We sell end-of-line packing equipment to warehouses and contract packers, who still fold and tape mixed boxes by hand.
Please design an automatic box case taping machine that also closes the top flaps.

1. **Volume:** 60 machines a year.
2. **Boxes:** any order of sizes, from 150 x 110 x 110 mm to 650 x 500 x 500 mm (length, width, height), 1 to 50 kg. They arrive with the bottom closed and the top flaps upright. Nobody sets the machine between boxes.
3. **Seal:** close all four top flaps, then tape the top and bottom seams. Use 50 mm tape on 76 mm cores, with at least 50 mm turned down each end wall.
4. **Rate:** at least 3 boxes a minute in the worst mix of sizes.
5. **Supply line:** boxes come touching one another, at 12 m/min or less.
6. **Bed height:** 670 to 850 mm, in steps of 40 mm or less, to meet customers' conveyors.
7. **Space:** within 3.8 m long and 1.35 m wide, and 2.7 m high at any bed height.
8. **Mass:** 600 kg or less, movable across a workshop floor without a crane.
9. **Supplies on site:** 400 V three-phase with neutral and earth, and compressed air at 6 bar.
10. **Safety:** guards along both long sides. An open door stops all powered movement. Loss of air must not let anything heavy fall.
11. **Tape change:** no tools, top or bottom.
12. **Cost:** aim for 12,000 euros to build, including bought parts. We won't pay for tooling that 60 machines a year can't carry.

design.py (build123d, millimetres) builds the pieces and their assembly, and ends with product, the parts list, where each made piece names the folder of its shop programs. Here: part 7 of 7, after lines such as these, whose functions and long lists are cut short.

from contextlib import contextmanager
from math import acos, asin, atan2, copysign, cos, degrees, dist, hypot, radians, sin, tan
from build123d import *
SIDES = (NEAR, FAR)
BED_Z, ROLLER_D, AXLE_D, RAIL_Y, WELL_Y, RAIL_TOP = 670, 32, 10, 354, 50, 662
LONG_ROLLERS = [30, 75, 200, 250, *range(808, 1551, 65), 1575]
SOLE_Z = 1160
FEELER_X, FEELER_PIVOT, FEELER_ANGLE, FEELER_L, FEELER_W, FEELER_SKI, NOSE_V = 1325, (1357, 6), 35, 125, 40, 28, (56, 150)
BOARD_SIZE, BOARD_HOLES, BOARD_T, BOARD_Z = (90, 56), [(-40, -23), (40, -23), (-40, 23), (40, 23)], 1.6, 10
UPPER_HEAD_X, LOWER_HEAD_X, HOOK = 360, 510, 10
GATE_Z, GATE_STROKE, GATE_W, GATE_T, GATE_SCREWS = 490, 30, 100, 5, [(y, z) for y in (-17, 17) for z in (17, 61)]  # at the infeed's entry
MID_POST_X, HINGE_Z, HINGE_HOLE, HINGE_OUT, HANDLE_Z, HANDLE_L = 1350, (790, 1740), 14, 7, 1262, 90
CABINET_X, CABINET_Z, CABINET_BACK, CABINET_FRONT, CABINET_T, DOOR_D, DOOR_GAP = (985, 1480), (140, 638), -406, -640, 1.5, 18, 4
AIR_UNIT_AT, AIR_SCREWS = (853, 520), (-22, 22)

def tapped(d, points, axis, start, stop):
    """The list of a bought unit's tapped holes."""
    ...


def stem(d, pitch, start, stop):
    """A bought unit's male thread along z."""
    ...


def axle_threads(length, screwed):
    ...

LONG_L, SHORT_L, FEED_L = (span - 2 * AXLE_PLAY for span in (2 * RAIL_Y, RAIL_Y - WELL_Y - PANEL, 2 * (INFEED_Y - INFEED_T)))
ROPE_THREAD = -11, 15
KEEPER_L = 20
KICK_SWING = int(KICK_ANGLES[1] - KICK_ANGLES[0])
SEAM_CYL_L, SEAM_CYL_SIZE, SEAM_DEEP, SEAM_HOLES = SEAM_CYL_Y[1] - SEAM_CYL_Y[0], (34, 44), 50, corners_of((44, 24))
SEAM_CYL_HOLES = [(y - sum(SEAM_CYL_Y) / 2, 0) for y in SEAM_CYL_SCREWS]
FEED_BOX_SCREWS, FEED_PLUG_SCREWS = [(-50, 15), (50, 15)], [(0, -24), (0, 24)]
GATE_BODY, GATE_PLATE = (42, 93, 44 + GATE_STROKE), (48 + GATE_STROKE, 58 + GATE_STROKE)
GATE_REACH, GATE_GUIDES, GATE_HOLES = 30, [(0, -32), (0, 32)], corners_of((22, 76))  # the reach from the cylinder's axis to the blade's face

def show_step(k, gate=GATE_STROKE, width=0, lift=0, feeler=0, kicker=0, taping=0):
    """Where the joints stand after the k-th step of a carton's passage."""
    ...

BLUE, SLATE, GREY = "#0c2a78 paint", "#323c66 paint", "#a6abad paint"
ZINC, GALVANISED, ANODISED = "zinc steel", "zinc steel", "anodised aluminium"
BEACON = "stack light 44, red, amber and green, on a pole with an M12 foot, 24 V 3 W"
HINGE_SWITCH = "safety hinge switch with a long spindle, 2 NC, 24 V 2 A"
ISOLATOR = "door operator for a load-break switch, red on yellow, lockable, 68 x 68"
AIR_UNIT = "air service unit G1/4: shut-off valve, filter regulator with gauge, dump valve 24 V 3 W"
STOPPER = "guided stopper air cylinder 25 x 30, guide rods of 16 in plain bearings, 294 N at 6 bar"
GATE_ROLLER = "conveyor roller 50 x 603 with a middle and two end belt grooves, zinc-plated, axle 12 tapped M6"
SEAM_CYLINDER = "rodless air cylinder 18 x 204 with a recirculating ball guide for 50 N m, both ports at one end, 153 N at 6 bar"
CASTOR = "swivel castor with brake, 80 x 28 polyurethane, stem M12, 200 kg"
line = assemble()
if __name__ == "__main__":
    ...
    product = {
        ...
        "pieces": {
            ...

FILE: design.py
            "Far skirt": {"folder": "far_skirt", "material": "mild steel S235", "finish": BLUE},
            "End panel": {"folder": "end_panel", "material": "mild steel S235", "finish": BLUE},
            "Leg": {"folder": "leg", "material": "mild steel S235", "finish": BLUE},
            "Leg nut bar": {"folder": "leg_nut_bar", "material": "mild steel S235", "finish": BLUE},
            "Leg cap": {"folder": "leg_cap", "material": "mild steel S235", "finish": BLUE},
            "Leg foot": {"folder": "leg_foot", "material": "mild steel S235", "finish": BLUE},
            "Castor stem": {"bought": CASTOR, "finish": "zinc steel", "grams": 160, "threads": stem(12, 1.75, 0, 16)},
            "Castor fork": {"bought": CASTOR, "finish": "zinc steel", "grams": 330},
            "Castor wheel": {"bought": CASTOR, "finish": "black plastic", "grams": 130},
            "Cross member": {"folder": "cross_member", "material": "mild steel S235", "finish": BLUE},
            "Roller rail": {"folder": "roller_rail", "material": "mild steel S235", "finish": BLUE},
            "Sheave shelf": {"folder": "sheave_shelf", "material": "mild steel S235", "finish": BLUE},
            "Well rail": {"folder": "well_rail", "material": "mild steel S235", "finish": BLUE},
            "Long roller": {"bought": "conveyor roller 32 x 707, zinc-plated, ball bearings, axle 10 tapped M6", "finish": "chrome", "grams": 700},
            "Long roller axle": {"bought": "conveyor roller 32 x 707, zinc-plated, ball bearings, axle 10 tapped M6", "finish": "zinc steel", "grams": 435,
                                 "threads": axle_threads(LONG_L, SIDES)},
            "Short roller": {"bought": "conveyor roller 32 x 299, zinc-plated, ball bearings, axle 10 tapped M6", "finish": "chrome", "grams": 320},
            "Short roller axle": {"bought": "conveyor roller 32 x 299, zinc-plated, ball bearings, axle 10 tapped M6", "finish": "zinc steel", "grams": 190,
                                  "threads": axle_threads(SHORT_L, [1])},
            "Rating plate": {"folder": "rating_plate", "material": "aluminium 5052-H32", "finish": "aluminium"},
            "Cable cleat": {"folder": "cable_cleat", "material": "acetal (POM)", "finish": "black plastic"},
            "Lead post": {"folder": "lead_post", "material": "free-cutting steel 11SMnPb30", "finish": ZINC},
            "Lead bracket": {"folder": "lead_bracket", "material": "mild steel S235", "finish": ZINC},
            "Lead bracket screw, thread lock": {"bought": "ISO4762 M6x12", "finish": ZINC},
            "Lead clip": {"bought": "P-clip DIN 3016-1 for 9 mm, zinc-plated steel band 12 wide, M5, EPDM lined", "material": "steel", "finish": ZINC, "grams": 6},
            "Slot grommet": {"bought": "oval push-in grommet for a slot 48 x 12, EPDM rubber", "finish": "black rubber", "grams": 2},
            "Cross shaft": {"folder": "cross_shaft", "material": "hardened shaft steel", "finish": "chrome"},
            "Slide foot": {"folder": "slide_foot", "material": "mild steel S235", "finish": ZINC},
            "Slide post": {"folder": "slide_post", "material": "mild steel S235", "finish": ZINC},
            "Loop tab": {"folder": "loop_tab", "material": "mild steel S235", "finish": ZINC},
            "Rope anchor": {"folder": "rope_anchor", "material": "mild steel S235", "finish": ZINC},
            "Rope stud": {"bought": "M6 stud terminal, swaged on galvanised wire rope 4, 7 x 19, 9 kN", "finish": "zinc steel", "grams": 12,
                          "threads": stem(6, 1, *ROPE_THREAD[::-1])},
            "Push lug": {"folder": "push_lug", "material": "mild steel S235", "finish": ZINC},
            "Push rod": {"folder": "push_rod", "material": "free-cutting steel 11SMnPb30", "finish": ZINC},
            "Sheave stud": {"bought": "rope sheave 72 for 4 mm rope, on a ball bearing, with M8 stud", "finish": "zinc steel", "grams": 35,
                            "threads": stem(8, 1.25, 0, -14)},
            "Sheave": {"bought": "rope sheave 72 for 4 mm rope, on a ball bearing, with M8 stud", "finish": "aluminium", "grams": 190},
            "Gate cylinder": {"bought": STOPPER, "finish": "anodised aluminium", "grams": 700, "threads": tapped(6, GATE_SCREWS, "x", GATE_BODY[0] / 2, 9)},
            "Gate cylinder plate": {"bought": STOPPER, "finish": "chrome", "grams": 600, "threads": tapped(6, GATE_HOLES, "z", *GATE_PLATE[::-1])},
            "Gate blade": {"folder": "gate_blade", "material": "stainless steel 304", "finish": "stainless steel"},
            "Near belt beam": {"folder": "near_belt_beam", "material": "mild steel S235", "finish": GREY},
            "Far belt beam": {"folder": "far_belt_beam", "material": "mild steel S235", "finish": GREY},
            "Tension lug": {"folder": "tension_lug", "material": "mild steel S235", "finish": GREY},
            "Idler fork": {"folder": "idler_fork", "material": "mild steel S235", "finish": ZINC},
            "Idler pulley": {"folder": "idler_pulley", "material": "aluminium 6061-T6", "finish": "aluminium"},
            "Idler axle": {"folder": "idler_axle", "material": "steel C45", "finish": "steel"},
            "Bearing spacer": {"folder": "bearing_spacer", "material": "aluminium 6061-T6", "finish": "aluminium"},
            "Backing pin": {"folder": "backing_pin", "material": "free-cutting steel 11SMnPb30", "finish": ZINC},
            "Backing roller": {"folder": "backing_roller", "material": "acetal (POM)", "finish": "white plastic"},
            "Side belt": {"bought": "rough-top conveyor belt 50 x 4 with a K6 guide, 3150 long, hook-joined", "finish": "dark grey rubber", "grams": 720},
            "Drive column": {"folder": "drive_column", "material": "aluminium 6061-T6", "finish": "aluminium"},
            "Drive shaft": {"folder": "drive_shaft", "material": "steel C45", "finish": "steel"},
            "Drive pulley": {"folder": "drive_pulley", "material": "aluminium 6061-T6", "finish": "aluminium"},
            "Belt cover": {"folder": "belt_cover", "material": "steel DC01", "finish": GREY},
            "Belt ledge": {"folder": "belt_ledge", "material": "stainless steel 304", "finish": "stainless steel"},
            "Column": {"folder": "column", "material": "mild steel S235", "finish": GREY},
            "Hatch": {"folder": "hatch", "material": "mild steel S235", "finish": GREY},
            "Column floor": {"folder": "column_floor", "material": "mild steel S235", "finish": GREY},
            "Column top": {"folder": "column_top", "material": "mild steel S235", "finish": GREY},
            "Column mount": {"folder": "column_mount", "material": "mild steel S235", "finish": GREY},
            "Rod seat": {"folder": "rod_seat", "material": "mild steel S235", "finish": GREY},
            "Lift rod": {"folder": "lift_rod", "material": "hardened shaft steel", "finish": "chrome"},
            "Near duct": {"folder": "near_duct", "material": "mild steel S235", "finish": GREY},
            "Far duct": {"folder": "far_duct", "material": "mild steel S235", "finish": GREY},
            "Far duct lid": {"folder": "far_duct_lid", "material": "mild steel S235", "finish": GREY},
            "Gland boss": {"folder": "gland_boss", "material": "mild steel S235", "finish": GREY},
            "Near duct lid": {"folder": "near_duct_lid", "material": "mild steel S235", "finish": GREY},
            "Bridge": {"folder": "bridge", "material": "mild steel S235", "finish": GREY},
            "Beacon pole": {"bought": BEACON, "finish": "#d8d8cc plastic", "grams": 260, "threads": stem(12, 1.75, 0, -14)},
            "Red lamp": {"bought": BEACON, "finish": "#d8382c plastic", "grams": 30},
            "Amber lamp": {"bought": BEACON, "finish": "#f59a23 plastic", "grams": 30},
            "Green lamp": {"bought": BEACON, "finish": "#6fefc0 plastic", "grams": 30},
            "Carriage plate": {"folder": "carriage_plate", "material": "mild steel S235", "finish": SLATE},
            "Upper crossbeam": {"folder": "upper_crossbeam", "material": "mild steel S235", "finish": SLATE},
            "Lower crossbeam": {"folder": "lower_crossbeam", "material": "mild steel S235", "finish": SLATE},
            "Lift lug": {"folder": "lift_lug", "material": "mild steel S235", "finish": SLATE},
            "Near tray side": {"folder": "near_tray_side", "material": "mild steel S235", "finish": SLATE},
            "Far tray side": {"folder": "far_tray_side", "material": "mild steel S235", "finish": SLATE},
            "Seat pad": {"folder": "seat_pad", "material": "mild steel S235", "finish": SLATE},
            "Near tape seat": {"folder": "near_tape_seat", "material": "stainless steel 304", "finish": "stainless steel"},
            "Far tape seat": {"folder": "far_tape_seat", "material": "stainless steel 304", "finish": "stainless steel"},
            "Keeper screw": {"bought": "knurled thumb screw DIN 464 M5 x 20, zinc steel", "finish": ZINC, "grams": 16, "threads": stem(5, 0.8, 0, -KEEPER_L)},
            "Tape sensor post": {"folder": "tape_sensor_post", "material": "mild steel S235", "finish": ZINC},
            "Beam plate": {"folder": "beam_plate", "material": "mild steel S235", "finish": SLATE},
            "Far beam plate": {"folder": "far_beam_plate", "material": "mild steel S235", "finish": SLATE},
            "Beam roof": {"folder": "beam_roof", "material": "mild steel S235", "finish": SLATE},
            "Beam floor": {"folder": "beam_floor", "material": "mild steel S235", "finish": SLATE},
            "Beam post": {"folder": "beam_post", "material": "steel C45", "finish": ZINC},
            "Anchor post": {"folder": "anchor_post", "material": "steel C45", "finish": ZINC},
            "Post spigot": {"folder": "post_spigot", "material": "steel C45", "finish": ZINC},
            "Anchor sleeve": {"folder": "anchor_sleeve", "material": "acetal (POM)", "finish": "white plastic"},
            "Arm guide": {"folder": "arm_guide", "material": "acetal (POM)", "finish": "white plastic"},
            "Kicker cheek": {"folder": "kicker_cheek", "material": "stainless steel 304", "finish": "stainless steel"},
            "Kicker hub": {"folder": "kicker_hub", "material": "stainless steel 304", "finish": "stainless steel"},
            "Kicker paddle": {"folder": "kicker_paddle", "material": "stainless steel 304", "finish": "stainless steel"},
            "Crank pin": {"folder": "crank_pin", "material": "steel C45", "finish": ZINC},
            "Crank sleeve": {"folder": "crank_sleeve", "material": "acetal (POM)", "finish": "white plastic"},
            "Kicker bush": {"bought": "wrapped composite bush 16 x 18 x 20", "finish": "bronze", "grams": 8},
            "Hood cheek": {"folder": "hood_cheek", "material": "mild steel S235", "finish": SLATE},
            "Hood roof": {"folder": "hood_roof", "material": "mild steel S235", "finish": SLATE},
            "Plough": {"folder": "plough", "material": "stainless steel 304", "finish": "stainless steel"},
            "Plough sole": {"folder": "plough_sole", "material": "stainless steel 304", "finish": "stainless steel"},
            "Plough bar": {"folder": "plough_bar", "material": "aluminium 6061-T6", "finish": "aluminium"},
            "Feeler plate": {"folder": "feeler_plate", "material": "mild steel S235", "finish": ZINC},
            "Feeler post": {"folder": "feeler_post", "material": "free-cutting steel 11SMnPb30", "finish": ZINC},
            "Feeler hub": {"folder": "feeler_hub", "material": "stainless steel 304", "finish": "stainless steel"},
            "Feeler pin": {"folder": "feeler_pin", "material": "stainless steel 304", "finish": "stainless steel"},
            "Feeler vane": {"folder": "feeler_vane", "material": "stainless steel 304", "finish": "stainless steel"},
            "Feeler blade": {"folder": "feeler_blade", "material": "stainless steel 304", "finish": "stainless steel"},
            "Feeler stop pin": {"bought": "spring pin ISO 8752 6 x 59", "finish": "blackened steel", "grams": 8},
            "Flap nose": {"folder": "flap_nose", "material": "mild steel S235", "finish": SLATE},
            "Flap photocell": {"bought": "photocell with background suppression, block 20 x 32 x 11, set to 300, PNP, 24 V 20 mA", "finish": "#30363c plastic", "grams": 20},
            "Feeler switch": {"bought": "inductive proximity switch for all metals, block 18 x 18 x 40, 4 mm, PNP, 24 V 10 mA", "finish": "black plastic", "grams": 30,
                              "threads": tapped(5, [(0, 0)], "y", 0, 10)},
            "Rod hanger": {"folder": "rod_hanger", "material": "stainless steel 304", "finish": "stainless steel"},
            "Near folding rod": {"folder": "near_folding_rod", "material": "stainless steel 304", "finish": "stainless steel"},
            "Near rod stay": {"folder": "near_rod_stay", "material": "stainless steel 304", "finish": "stainless steel"},
            "Far folding rod": {"folder": "far_folding_rod", "material": "stainless steel 304", "finish": "stainless steel"},
            "Far rod stay": {"folder": "far_rod_stay", "material": "stainless steel 304", "finish": "stainless steel"},
            "Seam cylinder": {"bought": SEAM_CYLINDER, "finish": "anodised aluminium", "grams": 1370, "threads": tapped(5, SEAM_CYL_HOLES, "x", 0, -12)},
            "Seam carriage": {"bought": SEAM_CYLINDER, "finish": "aluminium", "grams": 330, "threads": tapped(5, SEAM_HOLES, "x", -SEAM_DEEP, 8.5 - SEAM_DEEP)},
            "Near seam bracket": {"folder": "near_seam_bracket", "material": "mild steel S235", "finish": ZINC},
            "Far seam bracket": {"folder": "far_seam_bracket", "material": "mild steel S235", "finish": ZINC},
            "Seam roller": {"folder": "seam_roller", "material": "acetal (POM)", "finish": "black plastic"},
            "Seam pin": {"folder": "seam_pin", "material": "free-cutting steel 11SMnPb30", "finish": ZINC},
            "Junction box": {"bought": "polycarbonate junction box 100 x 76 x 62 with lid", "finish": "#d5d6d0 plastic", "grams": 110,
                             "threads": tapped(3, BOARD_HOLES, "z", BOARD_Z, 2)},
            "Junction box lid": {"bought": "polycarbonate junction box 100 x 76 x 62 with lid", "finish": "#d5d6d0 plastic", "grams": 30},
            "Head board": {"folder": "head_board", "material": "FR4", "finish": "green"},
            "Kicker valve": {"bought": "solenoid valve 5/2, G1/8, 24 V 2 W, with flow controls", "finish": "#d5d6d0 plastic", "grams": 180},
            "Valve silencer": {"bought": "solenoid valve 5/2, G1/8, 24 V 2 W, with flow controls", "finish": "#f09a20 plastic", "grams": 4},
            "Head regulator": {"bought": "pressure regulator G1/8 with gauge 40, 0 to 8 bar", "finish": "#d0d0c6 plastic", "grams": 170},
            "Tape head plate": {"folder": "tape_head_plate", "material": "mild steel S235", "finish": ZINC},
            "Pivot post": {"folder": "pivot_post", "material": "steel C45", "finish": ZINC},
            "Rear pivot post": {"folder": "rear_pivot_post", "material": "steel C45", "finish": ZINC},
            "Pin collar": {"folder": "pin_collar", "material": "acetal (POM)", "finish": "black plastic"},
            "Tape head post": {"folder": "tape_head_post", "material": "free-cutting steel 11SMnPb30", "finish": ZINC},
            "Arm post": {"folder": "arm_post", "material": "free-cutting steel 11SMnPb30", "finish": ZINC},
            "Knife post": {"folder": "knife_post", "material": "free-cutting steel 11SMnPb30", "finish": ZINC},
            "Guide roller": {"folder": "guide_roller", "material": "acetal (POM)", "finish": "white plastic"},
            "Clutch post": {"folder": "clutch_post", "material": "hardened shaft steel", "finish": "steel"},
            "Clutch roller": {"folder": "clutch_roller", "material": "aluminium 6061-T6", "finish": "aluminium"},
            "Roller clutch": {"bought": "drawn cup roller clutch HF1012, 10 x 14 x 12", "finish": "steel", "grams": 4},
            "Clutch bush": {"bought": "sintered bronze bush 10 x 14 x 10", "finish": "bronze", "grams": 5},
            "Wiper roller": {"bought": "polyurethane roller 40 x 53 on an acetal core, bore 10", "finish": "black rubber", "grams": 70},
            "Link sleeve": {"bought": "spacer sleeve 5.1 x 8 x 3.5, steel", "finish": "steel", "grams": 1},
            "Flange screw M5x16": {"bought": "flanged button screw ISO 7380-2 M5 x 16, zinc steel", "finish": ZINC, "grams": 3, "threads": stem(5, 0.8, 0, -16)},
            "Stop sleeve": {"bought": "spacer sleeve 5.1 x 8 x 11, steel", "finish": "steel", "grams": 3},
            "Applying hub": {"folder": "applying_hub", "material": "brass C360", "finish": "brass"},
            "Wiping hub": {"folder": "wiping_hub", "material": "brass C360", "finish": "brass"},
            "Applying cheek": {"folder": "applying_cheek", "material": "mild steel S235", "finish": ZINC},
            "Wiping cheek": {"folder": "wiping_cheek", "material": "mild steel S235", "finish": ZINC},
            "Blade guard": {"folder": "blade_guard", "material": "stainless steel 304", "finish": "stainless steel"},
            "Blade guard wing": {"folder": "blade_guard_wing", "material": "stainless steel 304", "finish": "stainless steel"},
            "Blade guard pin": {"bought": "spring pin ISO 8752 6 x 80", "finish": "blackened steel", "grams": 11},
            "Blade guard spring": {"bought": "torsion spring, wire 1.2, 10 outside, 24 coils, legs 14, 0.55 N mm a degree, wound 110 degrees when fitted, spring steel",
                                   "finish": "steel", "grams": 6},
            "Tape shoe": {"folder": "tape_shoe", "material": "free-cutting steel 11SMnPb30", "finish": ZINC},
            "Wrap roller": {"folder": "wrap_roller", "material": "aluminium 6061-T6", "finish": "aluminium"},
            "Wrap bush": {"bought": "wrapped composite bush 6 x 8 x 10", "finish": "bronze", "grams": 2},
            "Wrap pin": {"bought": "ISO2338 6x60"},
            "Tape finger": {"bought": "ISO2338 3x14"},
            "Arm link": {"folder": "arm_link", "material": "mild steel S235", "finish": ZINC},
            "Link bush": {"folder": "link_bush", "material": "acetal (POM)", "finish": "white plastic"},
            "Knife buffer": {"bought": "buffer ring 20 x 10 x 8, polyurethane rubber, 90 Shore A", "finish": "black rubber", "grams": 2},
            "Knife cheek": {"folder": "knife_cheek", "material": "mild steel S235", "finish": ZINC},
            "Blade holder": {"folder": "blade_holder", "material": "mild steel S235", "finish": ZINC},
            "Blade": {"folder": "blade", "material": "stainless steel 420", "finish": "steel"},
            "Main spring": {"folder": "main_spring", "material": "spring steel", "finish": "steel"},
            "Knife spring": {"folder": "knife_spring", "material": "spring steel", "finish": "steel"},
            "Feeler spring": {"folder": "feeler_spring", "material": "spring steel", "finish": "steel"},
            "Reel arm": {"folder": "reel_arm", "material": "mild steel S235", "finish": ZINC},
            "Reel disc": {"folder": "reel_disc", "material": "aluminium 5052-H32", "finish": "aluminium"},
            "Reflector dot": {"bought": "self-adhesive reflective foil dot 20 for polarised photocells", "finish": "white plastic", "grams": 0.2},
            "Reel spindle": {"folder": "reel_spindle", "material": "free-cutting steel 11SMnPb30", "finish": ZINC},
            "Brake washer": {"folder": "brake_washer", "material": "felt", "finish": "grey felt"},
            "Tape roll": {"bought": "polypropylene packing tape 50 mm x 660 m on a 76 core", "finish": "#ddd6c4 plastic", "grams": 1150},
            "Core spring": {"folder": "core_spring", "material": "stainless spring steel 301", "finish": "stainless steel", "flexible": True},
            "Reel hub": {"folder": "reel_hub", "material": "acetal (POM)", "finish": "black plastic"},
            "Near infeed channel": {"folder": "near_infeed_channel", "material": "galvanised steel DX51D", "finish": GALVANISED},
            "Far infeed channel": {"folder": "far_infeed_channel", "material": "galvanised steel DX51D", "finish": GALVANISED},
            "Infeed tie": {"folder": "infeed_tie", "material": "galvanised steel DX51D", "finish": GALVANISED},
            "Infeed leg": {"folder": "infeed_leg", "material": "mild steel S235", "finish": GALVANISED},
            "Infeed stilt": {"folder": "infeed_stilt", "material": "mild steel S235", "finish": GALVANISED},
            "Infeed rung": {"folder": "infeed_rung", "material": "mild steel S235", "finish": GALVANISED},
            "Gate beam": {"folder": "gate_beam", "material": "mild steel S235", "finish": GALVANISED},
            "Gate mount": {"folder": "gate_mount", "material": "mild steel S235", "finish": GALVANISED},
            "Infeed leg plug": {"bought": "ribbed tube plug 50 x 30, polyethylene", "finish": "black plastic", "grams": 14},
            "Infeed foot": {"bought": "ribbed tube plug 45 x 25, polyethylene", "finish": "black plastic", "grams": 11},
            "Infeed nut plate": {"folder": "infeed_nut_plate", "material": "mild steel S235", "finish": GALVANISED},
            "Infeed roller": {"bought": "conveyor roller 50 x 603 with two belt grooves, zinc-plated, axle 12 tapped M6", "finish": "chrome", "grams": 1000},
            "Infeed roller axle": {"bought": "conveyor roller 50 x 603 with two belt grooves, zinc-plated, axle 12 tapped M6", "finish": "zinc steel",
                                   "grams": 530, "threads": axle_threads(FEED_L, SIDES)},
            "Driven roller": {"bought": "conveyor roller 50 x 603 with three belt grooves, zinc-plated, axle 12 tapped M6", "finish": "chrome", "grams": 1000},
            "Driven roller axle": {"bought": "conveyor roller 50 x 603 with three belt grooves, zinc-plated, axle 12 tapped M6", "finish": "zinc steel",
                                   "grams": 530, "threads": axle_threads(FEED_L, SIDES)},
            "Gate roller": {"bought": GATE_ROLLER, "finish": "chrome", "grams": 1000},
            "Gate roller axle": {"bought": GATE_ROLLER, "finish": "zinc steel", "grams": 530, "threads": axle_threads(FEED_L, SIDES)},
            "Roller belt": {"bought": "round belt 5 x 270, polyurethane, fitted 10% stretched", "finish": "dark green rubber", "grams": 7},
            "Infeed drive belt": {"bought": "round belt 5 x 540, polyurethane, fitted 10% stretched", "finish": "dark green rubber", "grams": 14},
            "Infeed shaft": {"folder": "infeed_shaft", "material": "steel C45", "finish": "steel"},
            "Infeed pulley": {"folder": "infeed_pulley", "material": "aluminium 6061-T6", "finish": "aluminium"},
            "Motor hanger": {"folder": "motor_hanger", "material": "galvanised steel DX51D", "finish": GALVANISED},
            "Infeed belt guard": {"folder": "infeed_belt_guard", "material": "galvanised steel DX51D", "finish": GALVANISED},
            "Infeed terminal box": {"bought": "steel terminal box 150 x 152 x 80 with glands and a terminal block for 400 V 24 A, IP55",
                                    "finish": "#7c8598 paint", "grams": 1100, "threads": tapped(5, FEED_BOX_SCREWS, "z", 0, -10)},
            "Infeed plug": {"bought": "heavy-duty connector, 6 poles and earth, 400 V 16 A, hood and base", "finish": "#8b8d8a paint", "grams": 220,
                            "threads": tapped(5, FEED_PLUG_SCREWS, "y", 0, -10)},
            "Guide shaft": {"folder": "guide_shaft", "material": "stainless steel 304", "finish": "stainless steel"},
            "Guide slider": {"folder": "guide_slider", "material": "acetal (POM)", "finish": "black plastic"},
            "Near guide bar": {"folder": "near_guide_bar", "material": "stainless steel 304", "finish": "stainless steel"},
            "Far guide bar": {"folder": "far_guide_bar", "material": "stainless steel 304", "finish": "stainless steel"},
            "Guard post": {"folder": "guard_post", "material": "aluminium 6063-T6", "finish": ANODISED},
            "Short guard post": {"folder": "short_guard_post", "material": "aluminium 6063-T6", "finish": ANODISED},
            "Middle guard post": {"folder": "middle_guard_post", "material": "aluminium 6063-T6", "finish": ANODISED},
            "Exit rail": {"folder": "exit_rail", "material": "aluminium 6063-T6", "finish": ANODISED},
            "Tape bay rail": {"folder": "tape_bay_rail", "material": "aluminium 6063-T6", "finish": ANODISED},
            "Folder bay rail": {"folder": "folder_bay_rail", "material": "aluminium 6063-T6", "finish": ANODISED},
            "Entry rail": {"folder": "entry_rail", "material": "aluminium 6063-T6", "finish": ANODISED},
            "Infeed rail": {"folder": "infeed_rail", "material": "aluminium 6063-T6", "finish": ANODISED},
            "Cross bar": {"folder": "cross_bar", "material": "aluminium 6063-T6", "finish": ANODISED},
            "End cross bar": {"folder": "end_cross_bar", "material": "aluminium 6063-T6", "finish": ANODISED},
            "Sensor rail": {"folder": "sensor_rail", "material": "aluminium 6063-T6", "finish": ANODISED},
            "Corner plate": {"folder": "corner_plate", "material": "mild steel S235", "finish": ZINC},
            "Tee plate": {"folder": "tee_plate", "material": "mild steel S235", "finish": ZINC},
            "Tie plate": {"folder": "tie_plate", "material": "mild steel S235", "finish": ZINC},
            "Bottom splice": {"folder": "bottom_splice", "material": "structural steel S355", "finish": ZINC},
            "Top splice": {"folder": "top_splice", "material": "structural steel S355", "finish": ZINC},
            "Duct stay": {"folder": "duct_stay", "material": "mild steel S235", "finish": GREY},
            "Top strap": {"folder": "top_strap", "material": "mild steel S235", "finish": ZINC},
            "Switch strap": {"folder": "switch_strap", "material": "mild steel S235", "finish": ZINC},
            "Angle bracket": {"bought": "die-cast angle bracket 26 x 38 for 25 mm profile", "finish": "dark grey paint", "grams": 18},
            "Exit pane": {"folder": "exit_pane", "material": "PC", "finish": "clear"},

            "Lower exit pane": {"folder": "lower_exit_pane", "material": "PC", "finish": "clear"},
            "Tape bay pane": {"folder": "tape_bay_pane", "material": "PC", "finish": "clear"},
            "Plough pane": {"folder": "plough_pane", "material": "PC", "finish": "clear"},
            "Kicker pane": {"folder": "kicker_pane", "material": "PC", "finish": "clear"},
            "Entry pane": {"folder": "entry_pane", "material": "PC", "finish": "clear"},
            "Infeed pane": {"folder": "infeed_pane", "material": "PC", "finish": "clear"},
            "Exit door": {"folder": "exit_door", "material": "PC", "finish": "clear"},
            "Door stop": {"folder": "door_stop", "material": "PC", "finish": "clear"},
            "Folder door": {"folder": "folder_door", "material": "PC", "finish": "clear"},
            "Fixed hinge leaf": {"bought": "polyamide hinge 54 x 46 with a steel pin", "finish": "black plastic", "grams": 14},
            "Moving hinge leaf": {"bought": "polyamide hinge 54 x 46 with a steel pin", "finish": "black plastic", "grams": 22},
            "Door handle": {"bought": "bow handle 90, polyamide, M5 inserts", "finish": "black plastic", "grams": 30,
                            "threads": tapped(5, [(0, -HANDLE_L / 2), (0, HANDLE_L / 2)], "y", 0, -12)},
            "Door catch": {"bought": "magnetic catch 40 x 11 x 16, 20 N", "finish": "#b9b4a8 plastic", "grams": 15},
            "Door strike": {"bought": "self-adhesive steel strike plate 30 x 11 for a magnetic catch", "finish": "zinc steel", "grams": 5},
            "Hinge switch": {"bought": HINGE_SWITCH, "finish": "black plastic", "grams": 70},
            "Hinge switch head": {"bought": HINGE_SWITCH, "finish": "#c8382e plastic", "grams": 8},
            "Hinge switch spindle": {"bought": HINGE_SWITCH, "finish": "blackened steel", "grams": 30},
            "Rail photocell": {"bought": "retro-reflective photocell on a foot, PNP, 24 V 20 mA", "finish": "#30363c plastic", "grams": 35},
            "Wall photocell": {"bought": "polarised retro-reflective photocell, one lens, 0 to 3 m, with gain setting, block 20 x 32 x 17, PNP, 24 V 20 mA",
                               "finish": "#b8443a plastic", "grams": 25},
            "Rail reflector": {"bought": "prism reflector 60 x 52 on a foot", "finish": "grey plastic", "grams": 30},
            "Wall reflector": {"bought": "prism reflector 56 x 48", "finish": "grey plastic", "grams": 15},
            "Reflector plate": {"folder": "reflector_plate", "material": "mild steel S235", "finish": ZINC},
            "Photocell post": {"folder": "photocell_post", "material": "mild steel S235", "finish": ZINC},
            "Cabinet shell": {"folder": "cabinet_shell", "material": "steel DC01", "finish": BLUE},
            "Cabinet top": {"folder": "cabinet_top", "material": "steel DC01", "finish": BLUE},
            "Cabinet floor": {"folder": "cabinet_floor", "material": "steel DC01", "finish": BLUE},
            "Cabinet frame": {"folder": "cabinet_frame", "material": "steel DC01", "finish": BLUE},
            "Cabinet collar": {"folder": "cabinet_collar", "material": "steel DC01", "finish": BLUE},
            "Door gasket": {"bought": "self-adhesive EPDM foam strip 12 x 8, 1850 long", "finish": "black rubber", "grams": 25, "material": "foam"},
            "Earth stud": {"bought": "weld stud M6 x 12, ISO 13918 PT, steel 4.8, copper plated", "finish": "copper", "grams": 3, "threads": stem(6, 1, 1, 12)},
            "Clip stud": {"bought": "weld stud M5 x 12, ISO 13918 PT, steel 4.8, copper plated", "finish": "copper", "grams": 2, "threads": stem(5, 0.8, 1, 12)},
            "Cable clip": {"bought": "nylon P-clip 16 mm, 12 wide, M5, black", "material": "pa6", "finish": "black plastic", "grams": 1.64},
            "Earth tag": {"bought": "ring terminal M6 for 2.5 mm2, tinned copper", "finish": "zinc steel", "grams": 1},
            "Door lug": {"folder": "door_lug", "material": "mild steel S235", "finish": BLUE},
            "Control plate": {"folder": "control_plate", "material": "aluminium 5052-H32", "finish": "aluminium"},
            "Cabinet spacer": {"folder": "cabinet_spacer", "material": "mild steel S235", "finish": BLUE},
            "Mounting plate": {"folder": "mounting_plate", "material": "galvanised steel DX51D", "finish": GALVANISED},
            "Cabinet door": {"folder": "cabinet_door", "material": "steel DC01", "finish": BLUE},
            "Door pin": {"bought": "grooved drive stud 4 x 8, ISO 8746", "finish": "zinc steel", "grams": 1},
            "Lock barrel": {"bought": "quarter-turn cabinet lock, 19 hole, with cam", "finish": "chrome", "grams": 45, "threads": stem(19, 1, 0, -18)},
            "Lock cam": {"bought": "quarter-turn cabinet lock, 19 hole, with cam", "finish": "zinc steel", "grams": 25},
            "Mains inlet": {"bought": "panel-mounted mains inlet plug IEC 60309, 3 poles, neutral and earth, 400 V 16 A, with its flange seal",
                            "finish": "#c8382e plastic", "grams": 150},
            "Isolator plate": {"bought": ISOLATOR, "finish": "#e6cf1e plastic", "grams": 40, "threads": stem(22, 1.5, 0, -20)},
            "Isolator knob": {"bought": ISOLATOR, "finish": "#b8261c plastic", "grams": 25},
            "Isolator block": {"bought": "load-break switch block, 3 poles, 400 V 16 A, for a door operator", "finish": "dark grey plastic", "grams": 110,
                               "threads": tapped(22, [(0, 0)], "z", -CABINET_T, -22)},
            "Power lamp": {"bought": "pilot lamp 22, white, 24 V 20 mA", "finish": "white plastic", "grams": 25, "threads": stem(22, 1.5, 0, -14)},
            "Start button": {"bought": "push button 22, green, 2 NO, 24 V 3 A", "finish": "#9fb8a4 plastic", "grams": 30, "threads": stem(22, 1.5, 0, -14)},
            "Stop button": {"bought": "emergency stop 22, low head, 2 NC, 24 V 3 A", "finish": "#c8382e plastic", "grams": 45,
                            "threads": stem(22, 1.5, 0, -14)},
            "Selector switch": {"bought": "selector switch 22, two positions, 24 V 3 A", "finish": "black plastic", "grams": 35,
                                "threads": stem(22, 1.5, 0, -14)},
            "DIN rail": {"bought": "DIN rail 35 x 7.5, IEC 60715, 425 long", "finish": "zinc steel", "grams": 150},
            "Power supply": {"bought": "DIN rail power supply 230 V to 24 V 2.5 A 60 W, fused", "finish": "grey plastic", "grams": 330},
            "PLC": {"bought": "compact PLC, 24 V 6 W, 24 inputs, 2 analogue inputs, 16 transistor outputs 0.5 A", "finish": "dark grey plastic", "grams": 520},
            "Safety relay": {"bought": "safety relay with two two-channel inputs, manual reset, 3 safety contacts and a signalling contact, 24 V 3 W", "finish": "yellow plastic",
                             "grams": 320},
            "Motor breaker": {"bought": "motor protection breaker, 3 poles, 400 V, 0.4 to 0.63 A", "finish": "grey plastic", "grams": 260},
            "Contactor": {"bought": "contactor, 3 poles, 400 V 9 A, coil 24 V 3 W", "finish": "dark grey plastic", "grams": 300},
            "Belt relay": {"bought": "solid-state motor contactor, 3 poles, 400 V 3 A, control 24 V", "finish": "dark grey plastic", "grams": 350},
            "Belt inverter": {"bought": "frequency inverter for the 35 mm rail, 400 V 0.37 kW 1.3 A, two preset speeds, control 24 V", "finish": "dark grey plastic", "grams": 800},
            "Terminal row": {"bought": "12 two-level terminal blocks for the 35 mm rail, 24 ways with earth, 4 mm2, 400 V 24 A", "finish": "grey plastic", "grams": 230},
            "Signal terminal row": {"bought": "20 three-level terminal blocks for the 35 mm rail, 60 ways, 2.5 mm2, 24 V", "finish": "grey plastic", "grams": 360},
            "Air unit": {"bought": AIR_UNIT, "finish": "#cfd0c8 paint", "grams": 620, "threads": tapped(6, [(x, 0) for x in AIR_SCREWS], "y", 0, -12)},
            "Air gauge": {"bought": AIR_UNIT, "finish": "white plastic", "grams": 50},
            "Air knob": {"bought": AIR_UNIT, "finish": "#c8382e plastic", "grams": 20},
            "Dump coil": {"bought": AIR_UNIT, "finish": "black plastic", "grams": 90},
            "Air inlet": {"bought": AIR_UNIT, "finish": "brass", "grams": 40},
            "Valve manifold": {"bought": "manifold of solenoid valves, three 5/2, two 3/2 and one 2/2 with a throttle, with four relieving regulators, G1/8, 24 V 12 W",
                               "finish": "#cfd0c8 paint", "grams": 1700},
            "Button screw M6x12": {"bought": "ISO7380 M6x12", "finish": ZINC},
            "Nut M6": {"bought": "ISO4032 M6"},
            "Nut M8": {"bought": "ISO4032 M8"},
            "Cap screw M8x20": {"bought": "ISO4762 M8x20", "finish": ZINC},
            "Hexagon bolt M10x25": {"bought": "ISO4017 M10x25", "finish": ZINC},
            "Cap screw M6x16": {"bought": "ISO4762 M6x16", "finish": ZINC},
            "Button screw M8x16": {"bought": "ISO7380 M8x16", "finish": ZINC},
            "Button screw M8x20": {"bought": "ISO7380 M8x20", "finish": ZINC},
            "Button screw M5x10": {"bought": "ISO7380 M5x10", "finish": ZINC},
            "Button screw M5x20": {"bought": "ISO7380 M5x20", "finish": ZINC},
            "Hexagon bolt M10x20": {"bought": "ISO4017 M10x20", "finish": ZINC},
            "Hexagon bolt M6x12": {"bought": "ISO4017 M6x12", "finish": ZINC},
            "Button screw M5x12": {"bought": "ISO7380 M5x12", "finish": ZINC},
            "Nut M5": {"bought": "ISO4032 M5"},
            "Button screw M4x5": {"bought": "ISO7380 M4x5", "finish": ZINC},
            "Hexagon bolt M8x25": {"bought": "ISO4017 M8x25", "finish": ZINC},
            "Button screw M5x16": {"bought": "ISO7380 M5x16", "finish": ZINC},
            "Cap screw M5x25": {"bought": "ISO4762 M5x25", "finish": ZINC},
            "Cap screw M5x12": {"bought": "ISO4762 M5x12", "finish": ZINC},
            "Button screw M4x10": {"bought": "ISO7380 M4x10", "finish": ZINC},
            "Button screw M6x16": {"bought": "ISO7380 M6x16", "finish": ZINC},
            "Button screw M6x10": {"bought": "ISO7380 M6x10", "finish": ZINC},
            "Cap screw M6x20": {"bought": "ISO4762 M6x20", "finish": ZINC},
            "Hexagon bolt M8x12": {"bought": "ISO4017 M8x12", "finish": ZINC},
            "Nut M12": {"bought": "ISO4035 M12x1.25"},
            "Button screw M3x6": {"bought": "ISO7380 M3x6", "finish": ZINC},
            "Button screw M3x4": {"bought": "ISO7380 M3x4", "finish": ZINC},
            "Button screw M8x10": {"bought": "ISO7380 M8x10", "finish": ZINC},
            "Cap screw M6x12": {"bought": "ISO4762 M6x12", "finish": ZINC},
            "Button screw M8x60": {"bought": "ISO7380 M8x60", "finish": ZINC},
            "Hexagon bolt M8x16": {"bought": "ISO4017 M8x16", "finish": ZINC},
            "Button screw M4x6": {"bought": "ISO7380 M4x6", "finish": ZINC},
            "Hexagon bolt M8x80": {"bought": "ISO4017 M8x80", "finish": ZINC},
            "Button screw M5x8": {"bought": "ISO7380 M5x8", "finish": ZINC},
            "Button screw M6x8": {"bought": "ISO7380 M6x8", "finish": ZINC},
            "Button screw M4x12": {"bought": "ISO7380 M4x12", "finish": ZINC},
            "Cap screw M4x8": {"bought": "ISO4762 M4x8", "finish": ZINC},
            "Button screw M6x60": {"bought": "ISO7380 M6x60", "finish": ZINC},
            "Button screw M6x70": {"bought": "ISO7380 M6x70", "finish": ZINC},
            "Cap screw M6x35": {"bought": "ISO4762 M6x35", "finish": ZINC},
            "Cap screw M5x70": {"bought": "ISO4762 M5x70", "finish": ZINC},
            "Button screw M4x8": {"bought": "ISO7380 M4x8", "finish": ZINC},
            "Cap screw M3x8": {"bought": "ISO4762 M3x8", "finish": ZINC},
            "Cap screw M3x16": {"bought": "ISO4762 M3x16", "finish": ZINC},
            "Cap screw M4x25": {"bought": "ISO4762 M4x25", "finish": ZINC},
            "Button screw M5x25": {"bought": "ISO7380 M5x25", "finish": ZINC},
            "Cap screw M5x20": {"bought": "ISO4762 M5x20", "finish": ZINC},
            "Button screw M5x40": {"bought": "ISO7380 M5x40", "finish": ZINC},
            "Button screw M5x35": {"bought": "ISO7380 M5x35", "finish": ZINC},
            "Button screw M5x30": {"bought": "ISO7380 M5x30", "finish": ZINC},
        },
        "bodies": line.bodies, "joins": line.joins, "joints": line.joints, "stops": line.stops, "loops": line.loops, "couples": line.couples,
        "springs": line.springs, "drives": line.drives, "order": line.order,
        # The head's payload is a full roll of tape; the bed's is the heaviest carton.
        "tools": [{"on": "Near tape seat-1", "at": [UPPER_HEAD_X, 0, SOLE_Z], "payload_kg": 3}, {"on": "Long roller-10", "at": [LONG_ROLLERS[9], 0, BED_Z],
            "payload_kg": 50}],
        "carries": [{"on": [f"Long roller-{k}" for k in range(6, 14)], "newtons": 500}, {"on": [f"Infeed roller-{k}" for k in range(1, 6)], "newtons": 500}],
        # Rails: 400 V three-phase, 2 A, from the mains inlet by the terminals to the isolator; 24 V 2.5 A from the fused power supply; air at 6 bar from the air unit.
        # Behind the two contactors in series hang the inverter, which feeds the two belt motors' breakers, and a solid-state relay for the infeed motor's.
        # The motors (0.45 A each) have cables of 4 x 1.5 mm2 with their own earth; the infeed's runs through its terminal box and plug.
        # The two belt motors' are PUR cables for continuous flexing, 9 across, good for moving bends of 7.5 diameters.
        # The stop button's two NC contacts go straight to the safety relay's first input; the hinge switches', in series on the signal row, to its second. The start button resets it.
        # Its contacts feed the coils of both contactors and of the dump valve, and the PLC has no part in that. Without air the rod brakes hold the head.
        # PLC outputs: the inverter, the infeed's relay, the manifold's six valves, the lamps, and the kicker valve through the head's hose and board.
        # PLC inputs: start, the selectors, the safety relay's signalling contact, the width transmitter, the lift's reed switches,
        # and through the head's board the feeler switch.
        # The power row's 24 ways take the mains' 5 cores, the motors' 12 and 3 earth bonds. The signal row's 60 take the head's 8, the beacon's 4, the door switches' 8,
        "cables": line.cables,
        "spec": {"size": [3370, 1160, 2190], "grams": 510000, "volts": 400, "watts": 400},
        "show": [{"move": show_step(1), "seconds": 0.7},  # the gate rises behind a carton
                 {"move": show_step(2, width=120, lift=-160), "seconds": 1.2},  # the belts close on it, and the head sinks to its flaps
                 {"move": show_step(3, width=120, lift=-200, feeler=FEELER_ANGLE), "seconds": 0.6},  # the head creeps down until the feeler answers
                 {"move": show_step(4, width=120, lift=-200, feeler=FEELER_ANGLE, kicker=KICK_SWING), "seconds": 0.6},  # the rear flap is kicked down
                 {"move": show_step(5, width=120, lift=-200, taping=1), "seconds": 1},  # tape is laid on top and bottom
                 {"move": show_step(6, width=120, lift=-200), "seconds": 0.6},  # and cut
                 {"move": show_step(7, gate=0), "seconds": 1.3}],
    }
